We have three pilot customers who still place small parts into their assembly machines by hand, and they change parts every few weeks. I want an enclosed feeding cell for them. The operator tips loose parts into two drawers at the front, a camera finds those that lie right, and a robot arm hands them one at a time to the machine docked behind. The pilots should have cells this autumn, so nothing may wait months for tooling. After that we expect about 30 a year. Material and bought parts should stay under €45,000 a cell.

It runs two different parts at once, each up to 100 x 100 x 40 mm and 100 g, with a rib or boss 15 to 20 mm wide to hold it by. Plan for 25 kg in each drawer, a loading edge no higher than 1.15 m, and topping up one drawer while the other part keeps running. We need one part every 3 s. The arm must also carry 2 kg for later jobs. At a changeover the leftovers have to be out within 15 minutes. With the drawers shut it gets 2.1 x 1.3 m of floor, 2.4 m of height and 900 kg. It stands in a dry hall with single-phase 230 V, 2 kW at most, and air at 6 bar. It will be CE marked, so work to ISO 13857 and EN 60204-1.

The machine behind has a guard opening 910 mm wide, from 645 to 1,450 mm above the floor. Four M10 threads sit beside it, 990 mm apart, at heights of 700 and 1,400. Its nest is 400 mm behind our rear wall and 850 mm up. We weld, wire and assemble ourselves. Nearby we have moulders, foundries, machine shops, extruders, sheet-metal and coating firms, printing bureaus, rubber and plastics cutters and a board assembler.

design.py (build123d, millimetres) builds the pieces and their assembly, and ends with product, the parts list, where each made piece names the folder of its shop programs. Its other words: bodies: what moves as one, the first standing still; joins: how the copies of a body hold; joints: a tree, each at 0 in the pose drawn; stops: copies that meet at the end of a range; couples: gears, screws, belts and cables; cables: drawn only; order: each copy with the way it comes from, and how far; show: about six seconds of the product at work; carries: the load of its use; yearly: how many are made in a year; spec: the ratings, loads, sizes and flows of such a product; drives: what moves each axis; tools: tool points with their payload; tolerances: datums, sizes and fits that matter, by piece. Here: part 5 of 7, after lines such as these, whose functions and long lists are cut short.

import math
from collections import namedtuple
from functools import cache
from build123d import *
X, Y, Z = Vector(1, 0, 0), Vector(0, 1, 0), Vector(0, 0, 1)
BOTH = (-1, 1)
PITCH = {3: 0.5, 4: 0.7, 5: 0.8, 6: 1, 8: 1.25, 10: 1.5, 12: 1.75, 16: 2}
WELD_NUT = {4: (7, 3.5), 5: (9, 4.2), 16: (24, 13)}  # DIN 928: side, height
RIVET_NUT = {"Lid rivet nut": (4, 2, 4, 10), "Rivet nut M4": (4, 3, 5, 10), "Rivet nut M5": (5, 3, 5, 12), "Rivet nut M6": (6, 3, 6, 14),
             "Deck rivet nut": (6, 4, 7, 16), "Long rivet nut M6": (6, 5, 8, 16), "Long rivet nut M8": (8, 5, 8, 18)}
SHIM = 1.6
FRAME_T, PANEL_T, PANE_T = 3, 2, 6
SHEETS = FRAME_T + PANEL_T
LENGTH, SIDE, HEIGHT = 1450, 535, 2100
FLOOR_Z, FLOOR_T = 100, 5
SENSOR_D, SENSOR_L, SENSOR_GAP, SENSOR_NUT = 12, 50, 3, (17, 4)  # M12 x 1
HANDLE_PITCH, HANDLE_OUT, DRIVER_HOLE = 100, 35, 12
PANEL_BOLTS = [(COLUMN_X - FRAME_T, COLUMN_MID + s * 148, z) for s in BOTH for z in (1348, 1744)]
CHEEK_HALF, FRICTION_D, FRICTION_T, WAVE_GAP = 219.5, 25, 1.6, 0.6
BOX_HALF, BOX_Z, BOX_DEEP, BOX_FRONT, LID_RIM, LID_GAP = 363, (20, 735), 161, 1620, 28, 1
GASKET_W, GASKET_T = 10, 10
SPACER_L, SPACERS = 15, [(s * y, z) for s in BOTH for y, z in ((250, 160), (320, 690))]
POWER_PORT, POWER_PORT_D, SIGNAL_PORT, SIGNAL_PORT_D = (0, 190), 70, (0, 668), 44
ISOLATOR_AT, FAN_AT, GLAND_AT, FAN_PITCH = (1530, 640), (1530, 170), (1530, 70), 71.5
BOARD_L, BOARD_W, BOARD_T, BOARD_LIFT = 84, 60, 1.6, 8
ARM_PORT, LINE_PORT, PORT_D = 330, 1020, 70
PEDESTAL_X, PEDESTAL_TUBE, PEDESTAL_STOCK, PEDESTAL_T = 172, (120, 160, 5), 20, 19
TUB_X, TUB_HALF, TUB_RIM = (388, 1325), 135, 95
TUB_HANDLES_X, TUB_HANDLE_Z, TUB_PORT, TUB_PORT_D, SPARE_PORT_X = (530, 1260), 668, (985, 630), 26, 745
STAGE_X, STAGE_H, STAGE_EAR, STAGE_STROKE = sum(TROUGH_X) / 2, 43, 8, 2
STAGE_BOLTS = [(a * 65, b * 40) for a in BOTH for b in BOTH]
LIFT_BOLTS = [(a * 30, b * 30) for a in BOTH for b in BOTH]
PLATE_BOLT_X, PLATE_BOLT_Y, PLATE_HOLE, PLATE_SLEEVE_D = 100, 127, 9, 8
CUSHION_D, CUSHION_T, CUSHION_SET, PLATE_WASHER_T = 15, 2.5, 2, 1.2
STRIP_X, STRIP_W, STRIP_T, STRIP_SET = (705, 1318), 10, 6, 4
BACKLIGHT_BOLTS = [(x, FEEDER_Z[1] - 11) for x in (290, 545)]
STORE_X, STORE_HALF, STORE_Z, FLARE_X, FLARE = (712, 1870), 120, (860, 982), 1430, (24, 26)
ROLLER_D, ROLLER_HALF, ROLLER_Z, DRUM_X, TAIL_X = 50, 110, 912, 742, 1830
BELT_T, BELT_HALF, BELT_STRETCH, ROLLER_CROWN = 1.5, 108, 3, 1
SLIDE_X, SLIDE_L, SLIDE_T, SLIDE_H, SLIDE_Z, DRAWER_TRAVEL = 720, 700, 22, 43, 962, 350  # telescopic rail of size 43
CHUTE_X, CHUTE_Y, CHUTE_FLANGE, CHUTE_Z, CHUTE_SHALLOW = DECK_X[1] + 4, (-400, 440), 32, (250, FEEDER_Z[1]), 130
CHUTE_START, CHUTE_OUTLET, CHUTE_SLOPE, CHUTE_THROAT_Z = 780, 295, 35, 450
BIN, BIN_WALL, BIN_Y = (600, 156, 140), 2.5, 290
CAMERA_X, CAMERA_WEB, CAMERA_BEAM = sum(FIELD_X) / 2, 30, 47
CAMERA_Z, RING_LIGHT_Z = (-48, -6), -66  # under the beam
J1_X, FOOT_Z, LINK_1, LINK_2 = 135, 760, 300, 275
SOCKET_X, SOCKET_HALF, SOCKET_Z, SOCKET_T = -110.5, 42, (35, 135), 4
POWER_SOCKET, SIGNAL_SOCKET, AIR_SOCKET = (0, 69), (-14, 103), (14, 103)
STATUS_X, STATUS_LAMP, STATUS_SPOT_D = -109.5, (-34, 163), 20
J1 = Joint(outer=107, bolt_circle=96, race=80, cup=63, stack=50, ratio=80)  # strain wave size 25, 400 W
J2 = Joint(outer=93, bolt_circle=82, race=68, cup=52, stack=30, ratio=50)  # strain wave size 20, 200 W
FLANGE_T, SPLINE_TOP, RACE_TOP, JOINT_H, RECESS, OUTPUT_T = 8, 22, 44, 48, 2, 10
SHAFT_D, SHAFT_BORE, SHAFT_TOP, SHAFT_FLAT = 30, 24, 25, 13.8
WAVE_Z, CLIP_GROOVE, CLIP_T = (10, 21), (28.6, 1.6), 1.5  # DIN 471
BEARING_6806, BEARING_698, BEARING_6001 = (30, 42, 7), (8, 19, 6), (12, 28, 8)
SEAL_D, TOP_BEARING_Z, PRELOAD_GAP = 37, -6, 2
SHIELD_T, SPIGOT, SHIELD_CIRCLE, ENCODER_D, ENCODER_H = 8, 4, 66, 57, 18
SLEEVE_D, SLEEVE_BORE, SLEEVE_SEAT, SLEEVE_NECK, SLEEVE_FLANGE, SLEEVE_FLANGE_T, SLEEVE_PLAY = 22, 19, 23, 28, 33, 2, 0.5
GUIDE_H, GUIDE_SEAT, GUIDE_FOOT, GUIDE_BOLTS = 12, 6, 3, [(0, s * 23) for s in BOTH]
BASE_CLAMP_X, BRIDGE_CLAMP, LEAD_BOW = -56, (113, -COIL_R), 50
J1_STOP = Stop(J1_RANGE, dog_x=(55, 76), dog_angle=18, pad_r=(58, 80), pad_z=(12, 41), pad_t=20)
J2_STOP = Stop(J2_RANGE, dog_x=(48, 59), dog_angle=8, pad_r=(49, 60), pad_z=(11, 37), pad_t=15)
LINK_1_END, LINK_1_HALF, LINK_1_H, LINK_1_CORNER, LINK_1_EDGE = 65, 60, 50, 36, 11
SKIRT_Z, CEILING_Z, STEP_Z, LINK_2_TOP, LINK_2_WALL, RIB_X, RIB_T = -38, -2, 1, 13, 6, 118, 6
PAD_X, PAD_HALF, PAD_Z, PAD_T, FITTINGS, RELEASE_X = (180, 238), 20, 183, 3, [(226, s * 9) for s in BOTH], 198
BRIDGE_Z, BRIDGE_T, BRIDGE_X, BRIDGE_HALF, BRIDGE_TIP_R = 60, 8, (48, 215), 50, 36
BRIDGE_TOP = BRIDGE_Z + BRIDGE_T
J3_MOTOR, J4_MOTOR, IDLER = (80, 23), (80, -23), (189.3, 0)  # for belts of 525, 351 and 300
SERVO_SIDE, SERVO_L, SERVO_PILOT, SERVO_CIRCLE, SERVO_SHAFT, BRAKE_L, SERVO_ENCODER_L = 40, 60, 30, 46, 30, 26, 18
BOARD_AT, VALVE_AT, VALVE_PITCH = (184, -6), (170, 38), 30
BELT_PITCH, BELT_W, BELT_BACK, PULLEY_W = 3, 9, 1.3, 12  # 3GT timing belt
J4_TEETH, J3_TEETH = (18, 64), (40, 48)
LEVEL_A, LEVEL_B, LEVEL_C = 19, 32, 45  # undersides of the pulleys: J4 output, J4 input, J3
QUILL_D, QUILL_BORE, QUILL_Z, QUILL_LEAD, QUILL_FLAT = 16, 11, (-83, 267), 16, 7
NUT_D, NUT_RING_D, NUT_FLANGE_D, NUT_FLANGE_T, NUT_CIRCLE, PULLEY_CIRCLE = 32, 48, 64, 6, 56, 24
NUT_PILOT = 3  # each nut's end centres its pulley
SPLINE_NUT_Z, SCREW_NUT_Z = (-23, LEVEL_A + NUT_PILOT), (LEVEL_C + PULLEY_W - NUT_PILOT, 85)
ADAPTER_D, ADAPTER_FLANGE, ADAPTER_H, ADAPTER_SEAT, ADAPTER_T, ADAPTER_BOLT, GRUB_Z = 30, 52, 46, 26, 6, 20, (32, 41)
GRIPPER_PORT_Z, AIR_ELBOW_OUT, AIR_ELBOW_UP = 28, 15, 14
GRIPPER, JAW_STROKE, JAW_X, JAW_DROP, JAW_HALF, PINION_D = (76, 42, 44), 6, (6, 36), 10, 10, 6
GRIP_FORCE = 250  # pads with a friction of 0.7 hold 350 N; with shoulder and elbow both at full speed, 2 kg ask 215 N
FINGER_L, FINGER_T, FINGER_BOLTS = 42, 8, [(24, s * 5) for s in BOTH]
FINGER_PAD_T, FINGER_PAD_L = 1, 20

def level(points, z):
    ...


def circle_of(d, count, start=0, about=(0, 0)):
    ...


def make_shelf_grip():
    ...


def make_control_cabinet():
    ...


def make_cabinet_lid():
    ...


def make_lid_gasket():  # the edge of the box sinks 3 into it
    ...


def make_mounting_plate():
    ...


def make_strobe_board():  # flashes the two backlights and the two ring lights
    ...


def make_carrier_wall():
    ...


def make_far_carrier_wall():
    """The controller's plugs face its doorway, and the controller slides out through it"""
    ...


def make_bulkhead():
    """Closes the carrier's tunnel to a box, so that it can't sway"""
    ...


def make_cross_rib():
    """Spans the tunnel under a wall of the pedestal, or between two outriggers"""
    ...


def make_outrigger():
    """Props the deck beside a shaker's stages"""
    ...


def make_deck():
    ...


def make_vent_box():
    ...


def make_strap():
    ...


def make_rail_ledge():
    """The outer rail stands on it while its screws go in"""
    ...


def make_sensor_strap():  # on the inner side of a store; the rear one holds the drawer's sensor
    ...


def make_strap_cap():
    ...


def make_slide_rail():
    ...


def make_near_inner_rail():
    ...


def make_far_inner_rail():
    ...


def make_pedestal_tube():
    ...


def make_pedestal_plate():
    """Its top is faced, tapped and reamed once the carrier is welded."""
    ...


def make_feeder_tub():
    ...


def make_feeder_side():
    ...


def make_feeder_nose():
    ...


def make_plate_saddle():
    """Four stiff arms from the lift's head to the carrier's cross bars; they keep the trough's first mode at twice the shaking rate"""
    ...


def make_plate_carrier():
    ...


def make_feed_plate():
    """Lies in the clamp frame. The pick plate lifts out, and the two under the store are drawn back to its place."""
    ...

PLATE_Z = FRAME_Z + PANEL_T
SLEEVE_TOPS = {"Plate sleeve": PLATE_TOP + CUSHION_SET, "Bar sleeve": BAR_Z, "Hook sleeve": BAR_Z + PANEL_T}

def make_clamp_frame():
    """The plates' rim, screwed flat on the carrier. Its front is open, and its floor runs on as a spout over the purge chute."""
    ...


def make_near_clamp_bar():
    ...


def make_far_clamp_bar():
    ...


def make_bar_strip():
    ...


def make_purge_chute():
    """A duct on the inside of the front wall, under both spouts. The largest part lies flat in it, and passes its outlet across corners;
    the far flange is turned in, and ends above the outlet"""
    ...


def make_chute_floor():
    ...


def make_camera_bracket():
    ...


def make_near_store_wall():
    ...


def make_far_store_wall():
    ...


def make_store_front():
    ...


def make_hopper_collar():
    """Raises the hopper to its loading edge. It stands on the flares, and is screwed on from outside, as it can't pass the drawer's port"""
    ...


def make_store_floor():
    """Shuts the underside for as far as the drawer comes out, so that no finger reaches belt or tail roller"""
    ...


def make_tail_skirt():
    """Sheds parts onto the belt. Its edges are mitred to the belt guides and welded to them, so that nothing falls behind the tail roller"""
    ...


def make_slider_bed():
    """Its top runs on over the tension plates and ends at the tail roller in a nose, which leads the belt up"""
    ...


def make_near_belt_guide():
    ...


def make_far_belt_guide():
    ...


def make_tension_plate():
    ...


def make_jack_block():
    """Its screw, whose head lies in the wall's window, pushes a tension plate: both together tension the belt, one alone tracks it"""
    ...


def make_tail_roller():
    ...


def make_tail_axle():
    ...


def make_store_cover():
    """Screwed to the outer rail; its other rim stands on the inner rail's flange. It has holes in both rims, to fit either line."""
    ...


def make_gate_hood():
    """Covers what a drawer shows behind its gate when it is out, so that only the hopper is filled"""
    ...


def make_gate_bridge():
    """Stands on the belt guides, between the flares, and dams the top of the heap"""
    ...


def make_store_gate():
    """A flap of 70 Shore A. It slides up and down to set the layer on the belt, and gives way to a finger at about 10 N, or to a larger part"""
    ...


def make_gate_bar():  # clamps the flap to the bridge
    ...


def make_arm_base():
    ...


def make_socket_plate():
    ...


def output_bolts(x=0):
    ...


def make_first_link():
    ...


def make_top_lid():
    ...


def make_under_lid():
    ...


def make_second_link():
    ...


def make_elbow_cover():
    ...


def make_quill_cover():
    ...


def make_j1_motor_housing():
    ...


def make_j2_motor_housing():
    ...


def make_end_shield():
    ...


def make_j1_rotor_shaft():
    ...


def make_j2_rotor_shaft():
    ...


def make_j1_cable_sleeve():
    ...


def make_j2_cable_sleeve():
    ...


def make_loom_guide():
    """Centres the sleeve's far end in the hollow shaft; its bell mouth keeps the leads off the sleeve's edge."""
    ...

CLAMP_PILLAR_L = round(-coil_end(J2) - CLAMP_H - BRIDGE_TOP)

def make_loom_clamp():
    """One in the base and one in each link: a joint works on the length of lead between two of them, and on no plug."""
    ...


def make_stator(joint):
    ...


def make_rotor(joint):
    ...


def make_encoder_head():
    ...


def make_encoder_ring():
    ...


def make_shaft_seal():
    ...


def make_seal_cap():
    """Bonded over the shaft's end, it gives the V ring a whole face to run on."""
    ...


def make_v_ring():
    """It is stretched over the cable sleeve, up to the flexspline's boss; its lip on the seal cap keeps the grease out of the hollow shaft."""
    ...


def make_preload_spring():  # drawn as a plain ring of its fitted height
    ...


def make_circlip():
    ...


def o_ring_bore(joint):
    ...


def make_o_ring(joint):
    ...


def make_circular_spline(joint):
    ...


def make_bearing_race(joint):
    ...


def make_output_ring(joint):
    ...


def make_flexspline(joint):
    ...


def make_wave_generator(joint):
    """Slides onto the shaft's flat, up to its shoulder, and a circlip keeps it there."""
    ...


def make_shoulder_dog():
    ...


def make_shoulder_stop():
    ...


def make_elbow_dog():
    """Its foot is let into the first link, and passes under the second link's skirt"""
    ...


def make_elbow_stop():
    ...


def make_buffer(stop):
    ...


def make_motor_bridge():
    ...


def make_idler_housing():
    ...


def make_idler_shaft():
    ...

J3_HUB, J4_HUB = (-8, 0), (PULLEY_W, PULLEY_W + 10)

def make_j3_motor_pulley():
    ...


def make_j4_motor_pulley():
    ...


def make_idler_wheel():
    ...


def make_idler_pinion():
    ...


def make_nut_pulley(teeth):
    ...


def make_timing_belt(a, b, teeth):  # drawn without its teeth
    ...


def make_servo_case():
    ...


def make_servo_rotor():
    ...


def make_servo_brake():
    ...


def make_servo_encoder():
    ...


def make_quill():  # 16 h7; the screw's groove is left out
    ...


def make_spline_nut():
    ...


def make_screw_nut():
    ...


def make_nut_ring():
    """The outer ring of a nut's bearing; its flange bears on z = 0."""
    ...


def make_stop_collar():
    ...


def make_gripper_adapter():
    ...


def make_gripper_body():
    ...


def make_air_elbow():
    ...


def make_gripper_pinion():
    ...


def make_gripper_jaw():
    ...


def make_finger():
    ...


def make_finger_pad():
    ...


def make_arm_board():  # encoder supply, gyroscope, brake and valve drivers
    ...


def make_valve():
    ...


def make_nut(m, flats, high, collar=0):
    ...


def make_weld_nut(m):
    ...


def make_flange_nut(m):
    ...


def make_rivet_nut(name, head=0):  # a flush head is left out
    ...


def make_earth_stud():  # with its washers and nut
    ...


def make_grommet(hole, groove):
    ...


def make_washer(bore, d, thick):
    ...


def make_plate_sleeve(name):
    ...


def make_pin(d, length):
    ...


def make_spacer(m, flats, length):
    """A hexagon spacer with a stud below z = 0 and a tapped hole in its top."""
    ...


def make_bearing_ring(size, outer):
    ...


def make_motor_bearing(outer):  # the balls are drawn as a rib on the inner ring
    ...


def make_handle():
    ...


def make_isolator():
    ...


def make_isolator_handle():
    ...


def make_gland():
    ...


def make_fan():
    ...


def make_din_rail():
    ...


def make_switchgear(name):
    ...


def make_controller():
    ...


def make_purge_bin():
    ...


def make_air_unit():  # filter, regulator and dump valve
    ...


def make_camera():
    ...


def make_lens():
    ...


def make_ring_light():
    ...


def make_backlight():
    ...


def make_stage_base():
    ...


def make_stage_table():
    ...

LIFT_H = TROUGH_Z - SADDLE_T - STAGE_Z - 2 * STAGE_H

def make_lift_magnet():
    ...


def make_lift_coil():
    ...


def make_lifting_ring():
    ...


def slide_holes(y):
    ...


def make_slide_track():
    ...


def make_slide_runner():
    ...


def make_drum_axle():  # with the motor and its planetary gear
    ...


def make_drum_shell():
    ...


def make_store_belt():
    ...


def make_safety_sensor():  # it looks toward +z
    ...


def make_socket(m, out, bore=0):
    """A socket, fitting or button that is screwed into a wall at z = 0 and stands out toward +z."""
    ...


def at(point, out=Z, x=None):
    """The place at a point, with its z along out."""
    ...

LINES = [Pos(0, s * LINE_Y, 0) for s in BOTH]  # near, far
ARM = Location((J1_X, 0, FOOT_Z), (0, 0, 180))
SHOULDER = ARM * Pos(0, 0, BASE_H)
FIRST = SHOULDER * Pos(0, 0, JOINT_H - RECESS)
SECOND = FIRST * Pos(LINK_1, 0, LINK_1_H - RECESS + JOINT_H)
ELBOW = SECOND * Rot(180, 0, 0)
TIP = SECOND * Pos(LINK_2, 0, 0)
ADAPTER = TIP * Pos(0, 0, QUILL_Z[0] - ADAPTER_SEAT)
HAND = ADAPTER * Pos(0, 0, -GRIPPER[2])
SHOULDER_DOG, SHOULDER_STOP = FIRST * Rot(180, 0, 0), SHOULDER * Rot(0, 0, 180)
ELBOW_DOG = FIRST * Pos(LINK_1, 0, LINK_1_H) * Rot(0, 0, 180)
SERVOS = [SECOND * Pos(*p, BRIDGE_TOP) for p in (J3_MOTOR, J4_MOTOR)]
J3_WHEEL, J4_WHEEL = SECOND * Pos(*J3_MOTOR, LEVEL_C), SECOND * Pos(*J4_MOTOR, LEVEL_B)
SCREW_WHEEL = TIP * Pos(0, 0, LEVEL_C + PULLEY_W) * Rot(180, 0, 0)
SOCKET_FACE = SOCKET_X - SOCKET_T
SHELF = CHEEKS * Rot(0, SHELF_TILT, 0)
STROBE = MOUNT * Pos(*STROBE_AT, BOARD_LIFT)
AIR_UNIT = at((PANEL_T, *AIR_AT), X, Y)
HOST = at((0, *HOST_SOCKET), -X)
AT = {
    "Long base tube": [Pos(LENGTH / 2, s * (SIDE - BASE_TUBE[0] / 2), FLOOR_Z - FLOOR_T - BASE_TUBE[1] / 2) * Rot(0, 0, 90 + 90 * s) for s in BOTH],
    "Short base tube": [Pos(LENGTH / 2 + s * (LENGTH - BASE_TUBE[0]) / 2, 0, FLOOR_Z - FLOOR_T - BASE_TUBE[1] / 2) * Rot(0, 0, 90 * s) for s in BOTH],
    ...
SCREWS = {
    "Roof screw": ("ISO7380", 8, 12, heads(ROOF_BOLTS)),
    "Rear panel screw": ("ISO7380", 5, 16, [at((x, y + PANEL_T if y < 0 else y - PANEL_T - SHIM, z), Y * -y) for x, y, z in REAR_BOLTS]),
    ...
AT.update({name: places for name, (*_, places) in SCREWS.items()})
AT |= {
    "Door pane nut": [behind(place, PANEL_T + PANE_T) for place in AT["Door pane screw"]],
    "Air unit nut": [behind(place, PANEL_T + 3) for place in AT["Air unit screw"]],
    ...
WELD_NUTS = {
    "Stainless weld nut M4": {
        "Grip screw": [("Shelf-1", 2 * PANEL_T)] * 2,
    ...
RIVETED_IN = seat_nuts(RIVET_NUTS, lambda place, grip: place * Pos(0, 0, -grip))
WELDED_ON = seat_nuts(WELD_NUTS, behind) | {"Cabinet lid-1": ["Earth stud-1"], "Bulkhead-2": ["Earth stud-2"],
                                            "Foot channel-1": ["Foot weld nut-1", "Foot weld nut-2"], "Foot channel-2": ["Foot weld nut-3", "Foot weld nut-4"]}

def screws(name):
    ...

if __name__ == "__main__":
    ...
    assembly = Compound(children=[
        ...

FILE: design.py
        SHELF * make_shelf_grip(),  # Shelf grip-1
        *[place * make_washer(6.4, FRICTION_D, FRICTION_T) for place in AT["Friction washer"]],  # Friction washer
        *[place * make_washer(6.4, 12, SHIM) for place in AT["Shim washer"]],  # Shim washer
        *[place * make_washer(6.4, 12, 0.5) for place in AT["Wave washer"]],  # Wave washer
        *[place * make_nut(6, 10, 5.2, 1.8) for place in AT["Pivot nut"]],  # Pivot nut
        Location() * make_control_cabinet(),  # Control cabinet-1
        Location() * make_cabinet_lid(),  # Cabinet lid-1
        Location() * make_lid_gasket(),  # Lid gasket-1
        Location() * make_mounting_plate(),  # Mounting plate-1
        *[place * make_spacer(6, 10, SPACER_L) for place in AT["Plate spacer"]],  # Plate spacer
        *[place * make_din_rail() for place in AT["DIN rail"]],  # DIN rail
        *[place * make_switchgear("Breaker") for place in AT["Breaker"]],  # Breaker
        *[place * make_switchgear("Contactor") for place in AT["Contactor"]],  # Contactor
        *[place * make_switchgear("Power supply") for place in AT["Power supply"]],  # Power supply
        *[place * make_switchgear("Terminal strip") for place in AT["Terminal strip"]],  # Terminal strip
        *[place * make_switchgear("Safety PLC") for place in AT["Safety PLC"]],  # Safety PLC
        *[place * make_switchgear("Ethernet switch") for place in AT["Ethernet switch"]],  # Ethernet switch
        *[place * make_switchgear("Shaker amplifier") for place in AT["Shaker amplifier"]],  # Shaker amplifier
        STROBE * make_strobe_board(),  # Strobe board-1
        *[place * make_spacer(3, 5.5, BOARD_LIFT) for place in AT["Board spacer"]],  # Board spacer
        at((ISOLATOR_AT[0], BOX_HALF - PANEL_T, ISOLATOR_AT[1]), Y, -X) * make_isolator(),  # Isolator-1
        at((ISOLATOR_AT[0], BOX_HALF, ISOLATOR_AT[1]), Y, -X) * make_isolator_handle(),  # Isolator handle-1
        at((GLAND_AT[0], BOX_HALF, GLAND_AT[1]), Y) * make_gland(),  # Gland-1
        at((GLAND_AT[0], BOX_HALF - PANEL_T, GLAND_AT[1]), -Y) * make_nut(16, 22, 5),  # Gland nut-1
        at((FAN_AT[0], BOX_HALF - PANEL_T, FAN_AT[1]), -Y, X) * make_fan(),  # Fan-1
        Location((0, 0, FLOOR_Z)) * make_controller(),  # Controller-1
        AIR_UNIT * make_air_unit(),  # Air unit-1
        HOST * make_socket(12, 28),  # Host socket-1
        *[place * make_safety_sensor() for place in AT["Safety sensor"]],  # Safety sensor
        *[place * make_nut(SENSOR_D, *SENSOR_NUT) for place in AT["Sensor nut"]],  # Sensor nut
        Location() * make_carrier_wall(),  # Carrier wall-1
        Location() * make_far_carrier_wall(),  # Far carrier wall-1
        *[place * make_bulkhead() for place in AT["Bulkhead"]],  # Bulkhead
        *[place * make_cross_rib() for place in AT["Cross rib"]],  # Cross rib
        *[place * make_outrigger() for place in AT["Outrigger"]],  # Outrigger
        Location() * make_deck(),  # Deck-1
        Location() * make_vent_box(),  # Vent box-1
        *[place * make_strap() for place in AT["Strap"]],  # Strap
        *[place * make_sensor_strap() for place in AT["Sensor strap"]],  # Sensor strap
        *[place * make_rail_ledge() for place in AT["Rail ledge"]],  # Rail ledge
        *[place * make_strap_cap() for place in AT["Strap cap"]],  # Strap cap
        *[place * make_slide_rail() for place in AT["Slide rail"]],  # Slide rail
        LINES[0] * make_near_inner_rail(),  # Near inner rail-1
        LINES[1] * make_far_inner_rail(),  # Far inner rail-1
        at((PEDESTAL_X, 0, 0), -Y, Z) * make_pedestal_tube(),  # Pedestal tube-1
        ARM * make_pedestal_plate(),  # Pedestal plate-1
        *[place * make_pin(6, 24) for place in AT["Arm dowel"]],  # Arm dowel
        *[place * make_feeder_tub() for place in AT["Feeder tub"]],  # Feeder tub
        *[place * make_feeder_side() for place in AT["Feeder side"]],  # Feeder side
        *[place * make_feeder_nose() for place in AT["Feeder nose"]],  # Feeder nose
        *[place * make_handle() for place in AT["Handle"]],  # Handle
        *[place * make_backlight() for place in AT["Backlight"]],  # Backlight
        *[place * make_stage_base() for place in AT["Stage base"]],  # Stage base
        *[place * make_stage_table() for place in AT["Stage table"]],  # Stage table
        *[place * make_lift_magnet() for place in AT["Lift magnet"]],  # Lift magnet
        *[place * make_lift_coil() for place in AT["Lift coil"]],  # Lift coil
        *[place * make_plate_saddle() for place in AT["Plate saddle"]],  # Plate saddle
        *[place * make_plate_carrier() for place in AT["Plate carrier"]],  # Plate carrier
        *[place * make_feed_plate() for place in AT["Feed plate"]],  # Feed plate
        *[place * make_plate_sleeve("Plate sleeve") for place in AT["Plate sleeve"]],  # Plate sleeve
        *[place * make_plate_sleeve("Bar sleeve") for place in AT["Bar sleeve"]],  # Bar sleeve
        *[place * make_plate_sleeve("Hook sleeve") for place in AT["Hook sleeve"]],  # Hook sleeve
        *[place * make_washer(PLATE_SLEEVE_D, CUSHION_D, CUSHION_T) for place in AT["Plate cushion"]],  # Plate cushion
        *[place * make_washer(5.3, CUSHION_D, PLATE_WASHER_T) for place in AT["Plate washer"]],  # Plate washer
        *[place * make_near_clamp_bar() for place in AT["Near clamp bar"]],  # Near clamp bar
        *[place * make_far_clamp_bar() for place in AT["Far clamp bar"]],  # Far clamp bar
        *[place * make_bar_strip() for place in AT["Bar strip"]],  # Bar strip
        *[place * make_clamp_frame() for place in AT["Clamp frame"]],  # Clamp frame
        *[place * make_lifting_ring() for place in AT["Lifting ring"]],  # Lifting ring
        Location() * make_purge_chute(),  # Purge chute-1
        Location((0, CHUTE_Y[0], CHUTE_START), (-CHUTE_SLOPE, 0, 0)) * make_chute_floor(),  # Chute floor-1
        Location((LENGTH - FRAME_T - 1, BIN_Y, FLOOR_Z)) * make_purge_bin(),  # Purge bin-1
        *[place * make_near_store_wall() for place in AT["Near store wall"]],  # Near store wall
        *[place * make_far_store_wall() for place in AT["Far store wall"]],  # Far store wall
        *[place * make_store_front() for place in AT["Store front"]],  # Store front
        *[place * make_hopper_collar() for place in AT["Hopper collar"]],  # Hopper collar
        *[place * make_store_floor() for place in AT["Store floor"]],  # Store floor
        *[place * make_tail_skirt() for place in AT["Tail skirt"]],  # Tail skirt
        *[place * make_slider_bed() for place in AT["Slider bed"]],  # Slider bed
        *[place * make_near_belt_guide() for place in AT["Near belt guide"]],  # Near belt guide
        *[place * make_far_belt_guide() for place in AT["Far belt guide"]],  # Far belt guide
        *[place * make_tension_plate() for place in AT["Tension plate"]],  # Tension plate
        *[place * make_jack_block() for place in AT["Jack block"]],  # Jack block
        *[place * make_tail_roller() for place in AT["Tail roller"]],  # Tail roller
        *[place * make_tail_axle() for place in AT["Tail axle"]],  # Tail axle
        *[place * make_bearing_ring(BEARING_6001, False) for place in AT["Tail bearing inner"]],  # Tail bearing inner
        *[place * make_bearing_ring(BEARING_6001, True) for place in AT["Tail bearing outer"]],  # Tail bearing outer
        *[place * make_drum_axle() for place in AT["Drum axle"]],  # Drum axle
        *[place * make_drum_shell() for place in AT["Drum shell"]],  # Drum shell
        *[place * make_nut(12, 18, 6) for place in AT["Drum nut"]],  # Drum nut
        *[place * make_store_belt() for place in AT["Store belt"]],  # Store belt
        *[place * make_slide_track() for place in AT["Slide track"]],  # Slide track
        *[place * make_slide_runner() for place in AT["Slide runner"]],  # Slide runner
        *[place * make_store_cover() for place in AT["Store cover"]],  # Store cover
        *[place * make_gate_hood() for place in AT["Gate hood"]],  # Gate hood
        *[place * make_gate_bridge() for place in AT["Gate bridge"]],  # Gate bridge
        *[place * make_store_gate() for place in AT["Store gate"]],  # Store gate
        *[place * make_gate_bar() for place in AT["Gate bar"]],  # Gate bar
        *[place * make_camera_bracket() for place in AT["Camera bracket"]],  # Camera bracket
        *[place * make_camera() for place in AT["Camera"]],  # Camera
        *[place * make_lens() for place in AT["Lens"]],  # Lens
        *[place * make_ring_light() for place in AT["Ring light"]],  # Ring light
        ARM * make_arm_base(),  # Arm base-1
        ARM * Pos(SOCKET_X, 0, 0) * make_socket_plate(),  # Socket plate-1
        ARM * at((SOCKET_FACE, *POWER_SOCKET), -X) * make_socket(25, 34),  # Power socket-1
        ARM * at((SOCKET_FACE, *SIGNAL_SOCKET), -X) * make_socket(12, 28),  # Signal socket-1
        ARM * at((SOCKET_FACE, *AIR_SOCKET), -X) * make_socket(12, 16, 6),  # Air socket-1
        ARM * at((STATUS_X, *STATUS_LAMP), -X) * make_socket(12, 6),  # Status lamp-1
        SHOULDER * make_j1_motor_housing(),  # J1 motor housing-1
        SHOULDER * make_j1_rotor_shaft(),  # J1 rotor shaft-1
        SHOULDER * make_j1_cable_sleeve(),  # J1 cable sleeve-1
        SHOULDER * make_stator(J1),  # J1 stator-1
        SHOULDER * make_rotor(J1),  # J1 rotor-1
        SHOULDER * make_circular_spline(J1),  # J1 circular spline-1
        SHOULDER * make_bearing_race(J1),  # J1 bearing race-1
        SHOULDER * make_output_ring(J1),  # J1 output ring-1
        SHOULDER * make_flexspline(J1),  # J1 flexspline-1
        SHOULDER * make_wave_generator(J1),  # J1 wave generator-1
        SHOULDER * Pos(0, 0, FLANGE_T + 0.6) * make_o_ring(J1),  # J1 O ring-1
        ELBOW * make_j2_motor_housing(),  # J2 motor housing-1
        ELBOW * make_j2_rotor_shaft(),  # J2 rotor shaft-1
        ELBOW * make_j2_cable_sleeve(),  # J2 cable sleeve-1
        ELBOW * make_stator(J2),  # J2 stator-1
        ELBOW * make_rotor(J2),  # J2 rotor-1
        ELBOW * make_circular_spline(J2),  # J2 circular spline-1
        ELBOW * make_bearing_race(J2),  # J2 bearing race-1
        ELBOW * make_output_ring(J2),  # J2 output ring-1
        ELBOW * make_flexspline(J2),  # J2 flexspline-1
        ELBOW * make_wave_generator(J2),  # J2 wave generator-1
        ELBOW * Pos(0, 0, FLANGE_T + 0.6) * make_o_ring(J2),  # J2 O ring-1
        *[place * make_end_shield() for place in AT["End shield"]],  # End shield
        *[place * make_motor_bearing(False) for place in AT["Motor bearing inner"]],  # Motor bearing inner
        *[place * make_motor_bearing(True) for place in AT["Motor bearing outer"]],  # Motor bearing outer
        *[place * make_preload_spring() for place in AT["Preload spring"]],  # Preload spring
        *[place * make_circlip() for place in AT["Circlip"]],  # Circlip
        *[place * make_shaft_seal() for place in AT["Shaft seal"]],  # Shaft seal
        *[place * make_seal_cap() for place in AT["Seal cap"]],  # Seal cap
        *[place * make_v_ring() for place in AT["V ring"]],  # V ring
        *[place * make_encoder_head() for place in AT["Encoder head"]],  # Encoder head
        *[place * make_encoder_ring() for place in AT["Encoder ring"]],  # Encoder ring
        *[place * make_loom_guide() for place in AT["Loom guide"]],  # Loom guide
        *[place * make_loom_clamp() for place in AT["Loom clamp"]],  # Loom clamp
        SECOND * Pos(*BRIDGE_CLAMP, BRIDGE_TOP) * make_spacer(5, 8, CLAMP_PILLAR_L),  # Clamp pillar-1
        *[place * make_pin(4, 12) for place in AT["Output dowel"]],  # Output dowel
        SHOULDER_DOG * make_shoulder_dog(),  # Shoulder dog-1
        SHOULDER_STOP * make_shoulder_stop(),  # Shoulder stop-1
        ELBOW_DOG * make_elbow_dog(),  # Elbow dog-1
        ELBOW * make_elbow_stop(),  # Elbow stop-1
        *[place * make_buffer(J1_STOP) for place in AT["Buffer"]],  # Buffer
        *[place * make_buffer(J2_STOP) for place in AT["Elbow buffer"]],  # Elbow buffer
        FIRST * make_first_link(),  # First link-1
        FIRST * make_under_lid(),  # Under lid-1
        FIRST * Pos(0, 0, LINK_1_H - PANEL_T) * make_top_lid(),  # Top lid-1
        SECOND * make_second_link(),  # Second link-1
        SECOND * make_elbow_cover(),  # Elbow cover-1
        SECOND * make_quill_cover(),  # Quill cover-1
        *[place * make_spacer(5, 8, BRIDGE_Z - LINK_2_TOP) for place in AT["Bridge pillar"]],  # Bridge pillar
        SECOND * Pos(0, 0, BRIDGE_TOP) * make_motor_bridge(),  # Motor bridge-1
        *[place * make_servo_case() for place in AT["Servo case"]],  # Servo case
        *[place * make_servo_rotor() for place in AT["Servo rotor"]],  # Servo rotor
        *[place * make_servo_encoder() for place in AT["Servo encoder"]],  # Servo encoder
        SERVOS[0] * Pos(0, 0, SERVO_L) * make_servo_brake(),  # Servo brake-1
        SECOND * Pos(*IDLER, 0) * make_idler_housing(),  # Idler housing-1
        SECOND * Pos(*IDLER, 0) * make_idler_shaft(),  # Idler shaft-1
        *[place * make_bearing_ring(BEARING_698, False) for place in AT["Idler bearing inner"]],  # Idler bearing inner
        *[place * make_bearing_ring(BEARING_698, True) for place in AT["Idler bearing outer"]],  # Idler bearing outer
        J3_WHEEL * make_j3_motor_pulley(),  # J3 motor pulley-1
        J4_WHEEL * make_j4_motor_pulley(),  # J4 motor pulley-1
        SECOND * Pos(*IDLER, LEVEL_B) * make_idler_wheel(),  # Idler wheel-1
        SECOND * Pos(*IDLER, LEVEL_A) * make_idler_pinion(),  # Idler pinion-1
        TIP * Pos(0, 0, LEVEL_A) * make_nut_pulley(J4_TEETH[1]),  # Spline nut pulley-1
        SCREW_WHEEL * make_nut_pulley(J3_TEETH[1]),  # Screw nut pulley-1
        SECOND * Pos(0, 0, LEVEL_C + PULLEY_W / 2) * make_timing_belt(J3_MOTOR, (LINK_2, 0), J3_TEETH),  # J3 belt-1
        SECOND * Pos(0, 0, LEVEL_B + PULLEY_W / 2) * make_timing_belt(J4_MOTOR, IDLER, J4_TEETH),  # J4 motor belt-1
        SECOND * Pos(0, 0, LEVEL_A + PULLEY_W / 2) * make_timing_belt(IDLER, (LINK_2, 0), J4_TEETH),  # J4 quill belt-1
        TIP * make_quill(),  # Quill-1
        TIP * make_spline_nut(),  # Spline nut-1
        TIP * make_screw_nut(),  # Screw nut-1
        *[place * make_nut_ring() for place in AT["Nut ring"]],  # Nut ring
        *[place * make_stop_collar() for place in AT["Stop collar"]],  # Stop collar
        ADAPTER * make_gripper_adapter(),  # Gripper adapter-1
        HAND * make_gripper_body(),  # Gripper body-1
        HAND * make_gripper_pinion(),  # Gripper pinion-1
        *[place * make_gripper_jaw() for place in AT["Gripper jaw"]],  # Gripper jaw
        *[place * make_finger() for place in AT["Finger"]],  # Finger
        *[place * make_finger_pad() for place in AT["Finger pad"]],  # Finger pad
        *[place * make_pin(3, 10) for place in AT["Gripper dowel"]],  # Gripper dowel
        *[place * make_air_elbow() for place in AT["Air elbow"]],  # Air elbow
        SECOND * Pos(*BOARD_AT, BRIDGE_TOP + BOARD_LIFT) * make_arm_board(),  # Arm board-1
        SECOND * Pos(*VALVE_AT, BRIDGE_TOP) * make_valve(),  # Valve-1
        *[place * make_socket(5, 14, 4) for place in AT["Air fitting"]],  # Air fitting
        SECOND * Pos(RELEASE_X, 0, PAD_Z) * make_socket(12, 8),  # Brake release button-1
        *[place * make_nut(5, 8, 2.7) for place in AT["Fitting nut"]],  # Fitting nut
        SECOND * at((RELEASE_X, 0, PAD_Z - PAD_T), -Z) * make_nut(12, 15, 2.5),  # Release button nut-1
        *[place * make_rivet_nut("Lid rivet nut", LID_GAP) for place in AT["Lid rivet nut"]],  # Lid rivet nut
        *[place * make_rivet_nut("Rivet nut M4") for place in AT["Rivet nut M4"]],  # Rivet nut M4
        *[place * make_rivet_nut("Rivet nut M5") for place in AT["Rivet nut M5"]],  # Rivet nut M5
        *[place * make_rivet_nut("Rivet nut M6") for place in AT["Rivet nut M6"]],  # Rivet nut M6
        *[place * make_rivet_nut("Deck rivet nut") for place in AT["Deck rivet nut"]],  # Deck rivet nut
        *[place * make_rivet_nut("Long rivet nut M6") for place in AT["Long rivet nut M6"]],  # Long rivet nut M6
        *[place * make_rivet_nut("Long rivet nut M8") for place in AT["Long rivet nut M8"]],  # Long rivet nut M8
        *[place * make_weld_nut(4) for place in AT["Stainless weld nut M4"]],  # Stainless weld nut M4
        *[place * make_weld_nut(5) for place in AT["Stainless weld nut M5"]],  # Stainless weld nut M5
        *[place * make_earth_stud() for place in AT["Earth stud"]],  # Earth stud
        *[place * make_flange_nut(5) for place in AT["Door pane nut"]],  # Door pane nut
        *[place * make_flange_nut(6) for place in AT["Cabinet nut"]],  # Cabinet nut
        *[place * make_nut(4, 7, 3.2, 1.8) for place in AT["Air unit nut"]],  # Air unit nut
        *[place * make_nut(5, 8, 4.7) for place in AT["DIN rail nut"]],  # DIN rail nut
        *[place * make_nut(4, 7, 3.2) for place in AT["Servo nut"]],  # Servo nut
        *[place * make_grommet(PORT_D, SHEETS) for place in AT["Large grommet"]],  # Large grommet
        *[place * make_grommet(SIGNAL_PORT_D, SHEETS) for place in AT["Signal grommet"]],  # Signal grommet
        *[place * make_grommet(TUB_PORT_D, PANEL_T) for place in AT["Tub grommet"]],  # Tub grommet
        *screws("Roof screw"),  # Roof screw
        *screws("Rear panel screw"),  # Rear panel screw
        *screws("Lamp screw"),  # Lamp screw
        *screws("Window screw"),  # Window screw
        *screws("Pane screw"),  # Pane screw
        *screws("Door pane screw"),  # Door pane screw
        *screws("Post hinge screw"),  # Post hinge screw
        *screws("Door hinge screw"),  # Door hinge screw
        *screws("Handle screw"),  # Handle screw
        *screws("Door handle screw"),  # Door handle screw
        *screws("Guard screw"),  # Guard screw
        *screws("Catch screw"),  # Catch screw
        *screws("Strike screw"),  # Strike screw
        *screws("Far panel screw"),  # Far panel screw
        *screws("Jamb foot screw"),  # Jamb foot screw
        *screws("Jamb head screw"),  # Jamb head screw
        *screws("Chute screw"),  # Chute screw
        *screws("Column screw"),  # Column screw
        *screws("Touch panel screw"),  # Touch panel screw
        *screws("Cheek screw"),  # Cheek screw
        *screws("Cheek peg"),  # Cheek peg
        *screws("Pivot screw"),  # Pivot screw
        *screws("Shelf stop screw"),  # Shelf stop screw
        *screws("Grip screw"),  # Grip screw
        *screws("Cabinet lid screw"),  # Cabinet lid screw
        *screws("Mounting plate screw"),  # Mounting plate screw
        *screws("Earth screw"),  # Earth screw
        *screws("DIN rail screw"),  # DIN rail screw
        *screws("Fan screw"),  # Fan screw
        *screws("Board screw"),  # Board screw
        *screws("Controller screw"),  # Controller screw
        *screws("Controller stud"),  # Controller stud
        *screws("Air unit screw"),  # Air unit screw
        *screws("Carrier screw"),  # Carrier screw
        *screws("Tub screw"),  # Tub screw
        *screws("X stage screw"),  # X stage screw
        *screws("Y stage screw"),  # Y stage screw
        *screws("Lift screw"),  # Lift screw
        *screws("Saddle screw"),  # Saddle screw
        *screws("Plate carrier screw"),  # Plate carrier screw
        *screws("Clamp screw"),  # Clamp screw
        *screws("Hook screw"),  # Hook screw
        *screws("Bar screw"),  # Bar screw
        *screws("Ring screw"),  # Ring screw
        *screws("Backlight screw"),  # Backlight screw
        *screws("Tension screw"),  # Tension screw
        *screws("Jack screw"),  # Jack screw
        *screws("Store floor screw"),  # Store floor screw
        *screws("Runner screw"),  # Runner screw
        *screws("Track screw"),  # Track screw
        *screws("Strap screw"),  # Strap screw
        *screws("Inner rail screw"),  # Inner rail screw
        *screws("Store cover screw"),  # Store cover screw
        *screws("Gate screw"),  # Gate screw
        *screws("Collar screw"),  # Collar screw
        *screws("Camera screw"),  # Camera screw
        *screws("Ring light screw"),  # Ring light screw
        *screws("Camera bracket screw"),  # Camera bracket screw
        *screws("Arm foot screw"),  # Arm foot screw
        *screws("Socket plate screw"),  # Socket plate screw
        *screws("Shield screw"),  # Shield screw
        *screws("Guide screw"),  # Guide screw
        *screws("Reducer screw"),  # Reducer screw
        *screws("Output screw"),  # Output screw
        *screws("Stop screw"),  # Stop screw
        *screws("Shoulder stop screw"),  # Shoulder stop screw
        *screws("Elbow dog screw"),  # Elbow dog screw
        *screws("Top lid screw"),  # Top lid screw
        *screws("Under lid screw"),  # Under lid screw
        *screws("Nut ring screw"),  # Nut ring screw
        *screws("Idler screw"),  # Idler screw
        *screws("Pulley screw"),  # Pulley screw
        *screws("Pulley set screw"),  # Pulley set screw
        *screws("Servo screw"),  # Servo screw
        *screws("Bridge screw"),  # Bridge screw
        *screws("Valve screw"),  # Valve screw
        *screws("Arm cover screw"),  # Arm cover screw
        *screws("Adapter set screw"),  # Adapter set screw
        *screws("Gripper screw"),  # Gripper screw
        *screws("Finger screw"),  # Finger screw
    ])


# ---------------------------------------------------------------- the product

def each(*names):
    """All copies of these pieces."""
    return [f"{name}-{k + 1}" for name in names for k in range(len(AT.get(name, [0])))]


def half(k, *names):
    """The first (0) or second (1) half of the copies: the near or far line's, or the shoulder's or elbow's."""
    return [copy for name in names for copy in each(name)[k * len(AT[name]) // 2:(k + 1) * len(AT[name]) // 2]]


def made(material, finish, *names):
    return {name: {"folder": name.lower().replace(" ", "_"), "material": material, "finish": finish} for name in names}


def unit(bought, finish, grams, *threads, material="steel", **more):
    return {"bought": bought, "finish": finish, "material": material, "grams": grams, "threads": [t for some in threads for t in some], **more}


def threads(points, d, depth, along=-Z, male=False, pitch=None):
    return [{"male": male, "d": d, "pitch": pitch or PITCH[d], "from": list(p), "to": list(Vector(p) + along * depth)} for p in points]


def stud(d, depth, pitch=None):
    return threads([(0, 0, 0)], d, depth, male=True, pitch=pitch)


def spacer(m, length):
    return unit(f"hexagon spacer M{m} x {length}, male and female", "zinc steel", round(m * m * length / 75, 1), stud(m, 2 * m), threads([(0, 0, length)], m, 2 * m))


def flanged_screw(name):
    _, m, length, _ = SCREWS[name]
    return unit(f"flanged button head screw M{m} x {length}, A2", BRUSHED, round(m * m * (length + m) / 170, 1), stud(m, length), material="stainless steel 304")


def timing_pulley(teeth, bore, *tapped):
    return unit(f"timing pulley 3GT, {teeth} teeth, 9 wide, flanged, bored {bore}", "aluminium", round(teeth ** 2 / 45), *tapped, material="aluminium")


def weld_nut(name):
    m = int(name[-1])
    high = WELD_NUT[m][1]
    return unit(f"square weld nut DIN 928 M{m}, A2", BRUSHED, round(m ** 3 / 75, 1), threads([(0, 0, high)], m, high), material="stainless steel 304")


def rivet_nut(m, sheet, start, end, head="flush"):
    return unit(f"blind rivet nut M{m} for {sheet} mm sheet, knurled, {head} head", "zinc steel", round(m * end / 28, 1), threads([(0, 0, -start)], m, end - start), set=True)


def grommet(hole, sheet, grams):
    return unit(f"open rubber grommet for a hole of {hole} in sheet up to {sheet}", "black rubber", grams, material="rubber EPDM")


def timing_belt(length):
    return unit(f"endless timing belt 3GT, 9 wide, {length} long", "black rubber", 9, material="rubber CR")


def buffer_pad(stop):
    sizes = [b - a for a, b in (stop.pad_r, stop.pad_z)] + [stop.pad_t]
    return unit("polyurethane buffer pad, 95 Shore A, {} x {} x {}".format(*sizes), BLACK, round(math.prod(sizes) / 850), material="TPU")


def joint_units(name, joint, size, watts, grams):
    motor = f"frameless servo motor 60 mm, {watts} W, 230 V, 3000 rpm rated, 6000 at most"
    reducer = f"hollow strain wave reducer unit size {size}, {joint.ratio}:1, with crossed roller bearing"
    return {
        f"{name} stator": unit(motor, "copper", 11 * joint.stack),
        f"{name} rotor": unit(motor, "blackened steel", 4 * joint.stack),
        f"{name} circular spline": unit(reducer, "steel", round(0.3 * grams)),
        f"{name} bearing race": unit(reducer, "steel", round(0.32 * grams)),
        f"{name} output ring": unit(reducer, "steel", round(0.24 * grams), threads(level(output_bolts(), JOINT_H), 6, OUTPUT_T)),
        f"{name} flexspline": unit(reducer, "steel", round(0.04 * grams)),
        f"{name} wave generator": unit(reducer, "steel", round(0.1 * grams)),
        f"{name} O ring": {"bought": f"ORING {o_ring_bore(joint)}x1.5"},
    }


WHITE, DARK, GREY, BRUSHED = "#f4f4f4 paint", "#2c2c2e paint", "#aeb3b5 paint", "stainless steel"
BLACK, TINTED = "black plastic", "clear grey"
HINGE = "surface hinge 60 x 68, die-cast"
TOUCH_PANEL = "17.3 inch touch panel PC with key strip, 24 V 40 W"
STAGE = "voice-coil linear motor stage on crossed rollers, sprung, 60 N, 180 N peak, 30 N/A, 4 mm stroke, 24 V"
LIFT = "voice-coil lifting actuator on crossed rollers, sprung, 150 N, 450 N peak, 30 N/A, 4 mm stroke, 24 V"
DRUM_MOTOR = "drum motor 50 x 220, crowned and rubber-lagged, with planetary gearbox 78:1 and built-in driver, 24 V 35 W"
# A pair of slides is rated for 515 N m on its overlap; a filled drawer that is out asks 330.
SLIDE = f"heavy ball slide {SLIDE_H} x {SLIDE_T} with hardened races, {SLIDE_L} long, {DRAWER_TRAVEL} travel, 300 kg a pair, with a catch that locks it shut"
SERVO = "AC servo motor 40 mm, 100 W, 230 V, 0.32 N m, with 17-bit absolute encoder (J3: and 24 V holding brake)"
BALL_SCREW = f"ball screw spline {QUILL_D} x {QUILL_LEAD}, hollow, with rotary nuts"

GRIPPER_UNIT = f"pneumatic parallel gripper, double-acting cylinder with a rack and pinion between its jaws, {JAW_STROKE} mm a jaw, {GRIP_FORCE} N at 6 bar, with a grip-keeping spring of 70 N"
NUT_PULLEY_BORE = f"{QUILL_D + 1}, with a centring recess {NUT_D} H7 x {NUT_PILOT}"
ENCODER = "hollow-shaft absolute encoder kit, 17 bit, battery-backed turn count, 5 V, bore 30"
GUARD_UNIT = "coded door interlock switch with a locking magnet of 500 N, two channels, 24 V"
DOOR_CATCH = "magnetic door catch with its plate, 120 N"
ISOLATOR = "lockable main isolator, 2 poles, 230 V 20 A"
MOTOR_BEARING = "deep groove ball bearing 6806-2Z C3, 30 x 42 x 7"

PIECES = {
    **made("mild steel S235", WHITE, "Long base tube", "Short base tube", "Foot channel", "Gusset", "Floor plate", "Near rear post", "Near front post", "Far rear post", "Far front post",
           "Near header", "Far header", "Rear header", "Front header", "Waist rail", "Sill", "Front wall", "Upper rear panel", "Post cap", "Roof beam"),
    **made("steel DC01", WHITE, "Lower rear panel", "Near roof", "Far roof", "Control cabinet", "Cabinet lid"),
    **made("mild steel S235", DARK, "Lower side rail", "Upper side rail", "Front rail", "Rear stile", "Wide stile", "Corner stile", "Pane tab", "Hinge stile", "Lock stile", "Door rail",
           "Jamb", "Jamb foot", "Column shell", "Column top", "Column bottom", "Column back"),
    **made("steel DC01", DARK, "Door", "Far panel", "Shelf grip", "Camera bracket"),
    **made("PC", TINTED, "Side pane", "Front pane", "Door pane"),
    **made("PC", "clear", "Side panel"),
    **made("galvanised steel DX51D", "zinc steel", "Mounting plate"),
    **made("mild steel S235", GREY, "Carrier wall", "Far carrier wall", "Bulkhead", "Cross rib", "Outrigger", "Deck", "Vent box", "Strap", "Rail ledge", "Sensor strap", "Strap cap",
           "Slide rail", "Near inner rail", "Far inner rail", "Pedestal tube", "Pedestal plate"),
    **made("stainless steel 304", BRUSHED, "Near cheek", "Far cheek", "Shelf", "Feeder tub", "Feeder side", "Feeder nose", "Clamp frame", "Near store wall", "Far store wall", "Store front", "Tail skirt",
           "Store floor", "Slider bed", "Near belt guide", "Far belt guide", "Tension plate", "Jack block", "Store cover", "Gate hood", "Gate bridge", "Gate bar",
           "Near clamp bar", "Far clamp bar", "Purge chute", "Chute floor", "Hopper collar"),
    **made("rubber NBR", "black rubber", "Store gate"),
    **made("stainless steel 303", BRUSHED, "Tail axle"),
    **made("acetal (POM)", "#dfe4e4 plastic", "Feed plate", "J1 cable sleeve", "J2 cable sleeve"),
    **made("aluminium 6061-T6", "aluminium", "Plate saddle", "Plate carrier", "Tail roller", "J1 motor housing", "J2 motor housing", "End shield", "Motor bridge", "Idler housing",
           "Gripper adapter", "Finger", "Socket plate"),
    **made("aluminium 7075-T6", "aluminium", "Shoulder dog", "Shoulder stop", "Elbow dog", "Elbow stop"),
    **made("aluminium A356", WHITE, "Arm base", "First link", "Second link"),
    **made("aluminium 5052-H32", WHITE, "Top lid", "Under lid"),
    **made("PA12", "#f4f4f4 plastic", "Elbow cover", "Quill cover", "Loom guide"),
    **made("steel C45", "steel", "J1 rotor shaft", "J2 rotor shaft", "Seal cap", "Idler shaft"),
    **made("FR4", "green plastic", "Arm board", "Strobe board"),
    **{name: {"bought": f"{standard} M{m}x{length}"} for name, (standard, m, length, _) in SCREWS.items()},
    "Pane screw": unit("flanged button head screw M6 x 12", "zinc steel", 4, stud(6, 12)),
    **{name: flanged_screw(name) for name in ("Clamp screw", "Hook screw", "Bar screw", "Strap screw", "Inner rail screw")},
    "Gate screw": unit("knurled thumb screw M5 x 16, head 20, on a long collar", BRUSHED, 45, stud(5, 16), material="stainless steel 303"),
    "Controller stud": unit("keyhole stud M6 x 16", "zinc steel", 11, stud(6, 16)),
    **{name: weld_nut(name) for name in WELD_NUTS},
    **{name: rivet_nut(*sizes) for name, sizes in RIVET_NUT.items()},
    "Lid rivet nut": rivet_nut(*RIVET_NUT["Lid rivet nut"], head="flat"),
    **{name: {"bought": size} for name, size in {
        "Shim washer": "ISO7089 M6", "Air unit nut": "ISO10511 M4", "DIN rail nut": "ISO4032 M5", "Servo nut": "ISO4032 M4",
        "Foot nut": "ISO4032 M16", "Wave washer": "DIN137 M6", "Pivot nut": "ISO7040 M6", "Gland": "GLAND M16",
        "Drum nut": "ISO4035 M12", "Fitting nut": "ISO4035 M5", "Arm dowel": "ISO2338 6x24", "Output dowel": "ISO2338 4x12", "Tail bearing inner": "BEARING 6001", "Tail bearing outer": "BEARING 6001",
        "Gripper dowel": "ISO2338 3x10", "Idler bearing inner": "BEARING 698", "Idler bearing outer": "BEARING 698"}.items()},
    "Levelling foot": unit("levelling foot M16, pad 80, 15 kN", "zinc steel", 420, threads([(0, 0, 82)], 16, 56, male=True)),
    "Foot weld nut": unit("square weld nut DIN 928 M16, plain steel", "steel", 38, threads([(0, 0, WELD_NUT[16][1])], 16, WELD_NUT[16][1]), material="mild steel S235"),
    "Lamp": unit("LED tube lamp 40 x 800, 24 V 18 W", "white plastic", 700, material="PC"),
    "Post hinge leaf": unit(HINGE, BLACK, 70, material="zinc"),
    "Door hinge leaf": unit(HINGE, BLACK, 60, material="zinc"),
    "Handle": unit("bow handle, 100 between holes", "aluminium", 60, threads([(s * HANDLE_PITCH / 2, 0, 0) for s in BOTH], 6, 12, Z), material="aluminium"),
    "Guard switch": unit(GUARD_UNIT, "yellow plastic", 300, material="PBT-GF30"),
    "Guard actuator": unit("coded actuator for a guard switch", "yellow plastic", 160, material="PBT-GF30"),
    "Touch panel": unit(TOUCH_PANEL, "#3a3a3c paint", 5600, threads([(y, z, 0) for _, y, z in PANEL_BOLTS], 5, 5.5, Z), material="aluminium"),
    "Display": unit(TOUCH_PANEL, "#0c3a55 plastic", 450, material="glass"),
    "Push button": unit("flush push button 22 mm, 24 V", "#4a4a4c plastic", 25, stud(22, 16, 1), material="PA6"),
    "Stop button": unit("emergency stop button 22 mm, two break contacts, 24 V", "#d0201a plastic", 60, stud(22, 18, 1), material="PA6"),
    "Stop button collar": unit("yellow collar for an emergency stop, 60 mm", "#f5b400 plastic", 10, material="PA6"),
    "Button nut": unit("ring nut M22 x 1", BLACK, 3, threads([(0, 0, 6)], 22, 6, pitch=1), material="PA6"),
    "Friction washer": unit("wide nylon washer 6.4 x 25 x 1.6", "white plastic", 0.8, material="PA6"),
    "Door catch": unit(DOOR_CATCH, BLACK, 110, material="PA6"),
    "Catch plate": unit(DOOR_CATCH, BLACK, 70, material="PA6"),
    "Door pane nut": unit("flanged lock nut DIN 6926 M5", "zinc steel", 2, threads([(0, 0, 5.2)], 5, 5.2)),
    "Cabinet nut": unit("serrated flange nut DIN 6923 M6", "zinc steel", 3, threads([(0, 0, 6)], 6, 6)),
    "Earth stud": unit("weld-on earth stud M6 with washers and nut", "copper", 8, material="mild steel S235"),
    "Large grommet": grommet(PORT_D, SHEETS, 9),
    "Signal grommet": grommet(SIGNAL_PORT_D, SHEETS, 5),
    "Tub grommet": grommet(TUB_PORT_D, PANEL_T, 2),
    "Lid gasket": unit(f"self-adhesive EPDM sponge strip {GASKET_W} x {GASKET_T}", "black rubber", 45, material="foam"),
    "Plate spacer": spacer(6, SPACER_L),
    "Board spacer": spacer(3, BOARD_LIFT),
    "Bridge pillar": spacer(5, BRIDGE_Z - LINK_2_TOP),
    "Clamp pillar": spacer(5, CLAMP_PILLAR_L),
    "DIN rail": unit("top-hat rail 35 x 7.5, 600 long", "zinc steel", 200),
    **{name: unit(bought, "#c9cbc8 plastic", grams, material="PC-ABS V0") for name, bought, grams in (
        ("Breaker", "circuit breaker, 2 poles, 230 V 16 A", 240), ("Contactor", "safety contactor, 230 V 16 A, coil 24 V, mirror contact", 330),
        ("Power supply", "rail power supply, 230 V to 24 V 20 A, 30 A for 4 s", 1000), ("Terminal strip", "terminal strip with fuse and earth terminals, 4 mm2", 250),
        ("Safety PLC", "fail-safe PLC with I/O, 24 V 12 W", 600), ("Ethernet switch", "Ethernet switch, 8 ports, with power for two cameras, 24 V 20 W", 300),
        ("Shaker amplifier", "three-channel voice-coil amplifier with a safe enable, 24 V, peaks of 15, 6 and 6 A, their sum limited to 18 A", 700))},
    "Isolator": unit(ISOLATOR, BLACK, 130, threads([(0, 0, 0)], 22, 14, pitch=1), material="PA6-GF30 V0"),
    "Isolator handle": unit("padlock handle for a main isolator", "#d0201a plastic", 45, stud(22, 12, 1), material="PA6"),
    "Gland nut": unit("gland lock nut M16 x 1.5", "#c9cbc8 plastic", 2, threads([(0, 0, 5)], 16, 5, pitch=1.5), material="PA6"),
    "Fan": unit("filter fan 80 x 25, 24 V 2 W", BLACK, 90, threads([(s * FAN_PITCH / 2, s * FAN_PITCH / 2, 0) for s in BOTH], 4, 12, Z), material="PBT-GF30"),
    "Controller": unit("four-axis robot controller with safe stop, safe zones, dynamic braking and the encoders' 3.6 V back-up; drives 230 V 1.1 kW, logic 24 V 2 A", "#3a3a3c paint", 7500),
    "Safety sensor": unit("inductive safety sensor M12 x 1, PL d, 4 mm on any steel, 24 V", "nickel", 30, stud(SENSOR_D, SENSOR_L, 1), material="brass"),
    "Sensor nut": unit("lock nut M12 x 1, 17 across flats", "nickel", 4, threads([(0, 0, SENSOR_NUT[1])], SENSOR_D, SENSOR_NUT[1], pitch=1), material="brass"),
    "Host socket": unit("keyed signal connector M12 with its plug, 12 poles", "nickel", 25, stud(12, 6, 1), material="brass"),
    "Air unit": unit("air filter, regulator and 24 V dump valve, 6 bar", "aluminium", 650, material="aluminium"),
    "Backlight": unit("LED backlight 326 x 270, 24 V 30 W", "white plastic", 1600, *[threads([(x, s * TUB_HALF, z) for x, z in BACKLIGHT_BOLTS], 5, 10, Y * -s) for s in BOTH], material="aluminium"),
    "Stage base": unit(STAGE, "aluminium", 1500, material="aluminium"),
    "Stage table": unit(STAGE, "aluminium", 750, threads([(v, u, STAGE_H) for u, v in STAGE_BOLTS], 6, 12), material="aluminium"),
    "Lift magnet": unit(LIFT, "zinc steel", 3400),
    "Lift coil": unit(LIFT, "aluminium", 450, threads(level(LIFT_BOLTS, LIFT_H), 6, 12), material="aluminium"),
    **{name: unit(f"spacer sleeve 5.3 x {PLATE_SLEEVE_D} x {top - PLATE_Z}, A2", BRUSHED, round(0.22 * (top - PLATE_Z), 1), material="stainless steel 304") for name, top in SLEEVE_TOPS.items()},
    "Plate cushion": unit(f"rubber washer {PLATE_SLEEVE_D} x {CUSHION_D} x {CUSHION_T}, 60 Shore A", "black rubber", 0.4, material="rubber NBR"),
    "Plate washer": unit("wide washer ISO 7093 M5, A2", BRUSHED, 1.5, material="stainless steel 304"),
    "Bar strip": unit(f"self-adhesive EPDM sponge strip {STRIP_W} x {STRIP_T}", "black rubber", 6, material="foam"),
    "Purge bin": unit("shelf bin {} x {} x {}".format(*BIN), "#c9cbc8 plastic", 700, material="PP"),
    "Lifting ring": unit("lifting ring 84 on a plate", BRUSHED, 85, material="stainless steel 304"),
    "Drum axle": unit(DRUM_MOTOR, "steel", 900, *[threads([(0, 0, s * (STORE_HALF + 8))], 12, 10, Z * -s, True) for s in BOTH]),
    "Drum shell": unit(DRUM_MOTOR, "blackened steel", 550),
    "Store belt": unit(f"conveyor belt {2 * BELT_HALF} x {2 * (TAIL_X - DRUM_X) + math.pi * ROLLER_D - BELT_STRETCH:.0f}, PU on fabric, closed by a hinge lace and pin", "#1c1c1c rubber", 850, material="TPU"),
    "Slide track": unit(SLIDE, "zinc steel", 2400, threads(slide_holes(SLIDE_T), 6, 8.9, -Y)),
    "Slide runner": unit(SLIDE, "zinc steel", 1500, threads(slide_holes(0), 6, 13, Y)),
    "Camera": unit("smart camera, 5 megapixels, C-mount, 24 V 6 W", "#3a3a3c paint", 190, threads([(0, 0, CAMERA_Z[0])], 25.4, 6, Z, pitch=0.794),
                   threads([(-CAMERA_WEB, s * 12, sum(CAMERA_Z) / 2) for s in BOTH], 4, 8, X), material="aluminium"),
    "Lens": unit("lens 25 mm, C-mount", BLACK, 70, threads([(0, 0, 4)], 25.4, 4, male=True, pitch=0.794), material="aluminium"),
    "Ring light": unit("LED ring light 90, 24 V 8 W", "white plastic", 150, threads([(0, s * 32, 0) for s in BOTH], 4, 8), material="aluminium"),
    "Power socket": unit("keyed power connector, M25 panel thread, with its plug, 12 poles and earth, 400 V 10 A", "nickel", 110, stud(25, 6, 1.5), material="brass"),
    "Signal socket": unit("keyed signal connector M12 with its plug, 17 poles", "nickel", 25, stud(12, 6, 1), material="brass"),
    "Air socket": unit("bulkhead push-in fitting M12 x 1", "nickel", 14, stud(12, 6, 1), material="brass"),
    "Air fitting": unit("bulkhead push-in fitting M5", "nickel", 4, stud(5, 6), material="brass"),
    "Air elbow": unit("push-in swivel elbow M5 for a hose of 4", "nickel", 5, stud(5, 4), material="brass"),
    "Status lamp": unit("LED indicator lamp M12 x 1, 24 V", "white plastic", 5, stud(12, 6, 1), material="PC"),
    "Brake release button": unit("push button 12 mm, 24 V 1 A", "white plastic", 6, stud(12, 6, 1), material="PA6"),
    "Release button nut": unit("lock nut M12 x 1", "nickel", 2, threads([(0, 0, 2.5)], 12, 2.5, pitch=1), material="brass"),
    **joint_units("J1", J1, 25, 400, 1500),
    **joint_units("J2", J2, 20, 200, 980),
    "Motor bearing inner": unit(MOTOR_BEARING, "steel", 11, material="bearing steel 100Cr6"),
    "Motor bearing outer": unit(MOTOR_BEARING, "steel", 15, material="bearing steel 100Cr6"),
    "Preload spring": unit(f"wave spring for a bearing of {BEARING_6806[1]}, 4 high when free, 200 N at {PRELOAD_GAP}", "blackened steel", 1.5, material="spring steel"),
    "Circlip": unit(f"circlip DIN 471 {SHAFT_D} x {CLIP_T}", "blackened steel", 3.3, material="spring steel", flexible=True),
    "Shaft seal": unit(f"rotary shaft seal {SHAFT_D} x {SEAL_D} x 4", "black rubber", 2, material="rubber NBR"),
    "V ring": unit(f"V-ring seal V-{SLEEVE_D}A, for a shaft of {SLEEVE_D}", "black rubber", 1.5, material="rubber NBR"),
    "Encoder head": unit(ENCODER, BLACK, 45, threads(level(GUIDE_BOLTS, -ENCODER_H), 3, 6, Z), material="PBT-GF30"),
    "Encoder ring": unit(ENCODER, "steel", 25),
    "Loom clamp": unit("rubber-lined cable clamp for 16, on a stud M5", BLACK, 12, stud(5, 6)),
    "Buffer": buffer_pad(J1_STOP),
    "Elbow buffer": buffer_pad(J2_STOP),
    "Servo case": unit(SERVO, BLACK, 330, material="aluminium"),
    "Servo rotor": unit(SERVO, "steel", 100),
    "Servo encoder": unit(SERVO, BLACK, 40, material="PBT-GF30"),
    "Servo brake": unit(SERVO, "blackened steel", 190),
    "J3 motor pulley": timing_pulley(J3_TEETH[0], 8, threads([(8, 0, sum(J3_HUB) / 2)], 3, 4, -X)),
    "J4 motor pulley": timing_pulley(J4_TEETH[0], 8, threads([(8, 0, sum(J4_HUB) / 2)], 3, 4, -X)),
    "Idler wheel": timing_pulley(J4_TEETH[1], "8 with a flat"),
    "Idler pinion": timing_pulley(J4_TEETH[0], "8 with a flat"),
    "Spline nut pulley": timing_pulley(J4_TEETH[1], NUT_PULLEY_BORE),
    "Screw nut pulley": timing_pulley(J3_TEETH[1], NUT_PULLEY_BORE),
    "J3 belt": timing_belt(525),
    "J4 motor belt": timing_belt(351),
    "J4 quill belt": timing_belt(300),
    "Quill": unit(BALL_SCREW, "steel", 290),
    "Spline nut": unit(BALL_SCREW, "steel", 180, threads(level(circle_of(PULLEY_CIRCLE, 4, 45), SPLINE_NUT_Z[1]), 3, 8)),
    "Screw nut": unit(BALL_SCREW, "steel", 130, threads(level(circle_of(PULLEY_CIRCLE, 4, 45), SCREW_NUT_Z[0]), 3, 8, Z)),
    "Nut ring": unit(BALL_SCREW, "steel", 200),
    "Stop collar": unit("slit clamp collar 16 x 30 x 10 with its screw", "aluminium", 15, material="aluminium"),
    "Gripper body": unit(GRIPPER_UNIT, "aluminium", 350, threads([(s * ADAPTER_BOLT, 0, GRIPPER[2]) for s in BOTH], 4, 9),
                         *[threads([(0, s * GRIPPER[1] / 2, GRIPPER_PORT_Z)], 5, 5, Y * -s) for s in BOTH], material="aluminium"),
    "Gripper pinion": unit(GRIPPER_UNIT, "steel", 3),
    "Gripper jaw": unit(GRIPPER_UNIT, "steel", 60, threads(level(FINGER_BOLTS, -JAW_DROP), 4, 9, Z)),
    "Finger pad": unit(f"gripper pad {2 * JAW_HALF} x {FINGER_PAD_L} x {FINGER_PAD_T}, 60 Shore A", "black rubber", 0.5, material="rubber NBR"),
    "Valve": unit("5/2 solenoid valve with a check valve in its inlet, 24 V 0.5 W", "#c9cbc8 plastic", 40, material="aluminium"),
}

SIDES = ("near", "far")
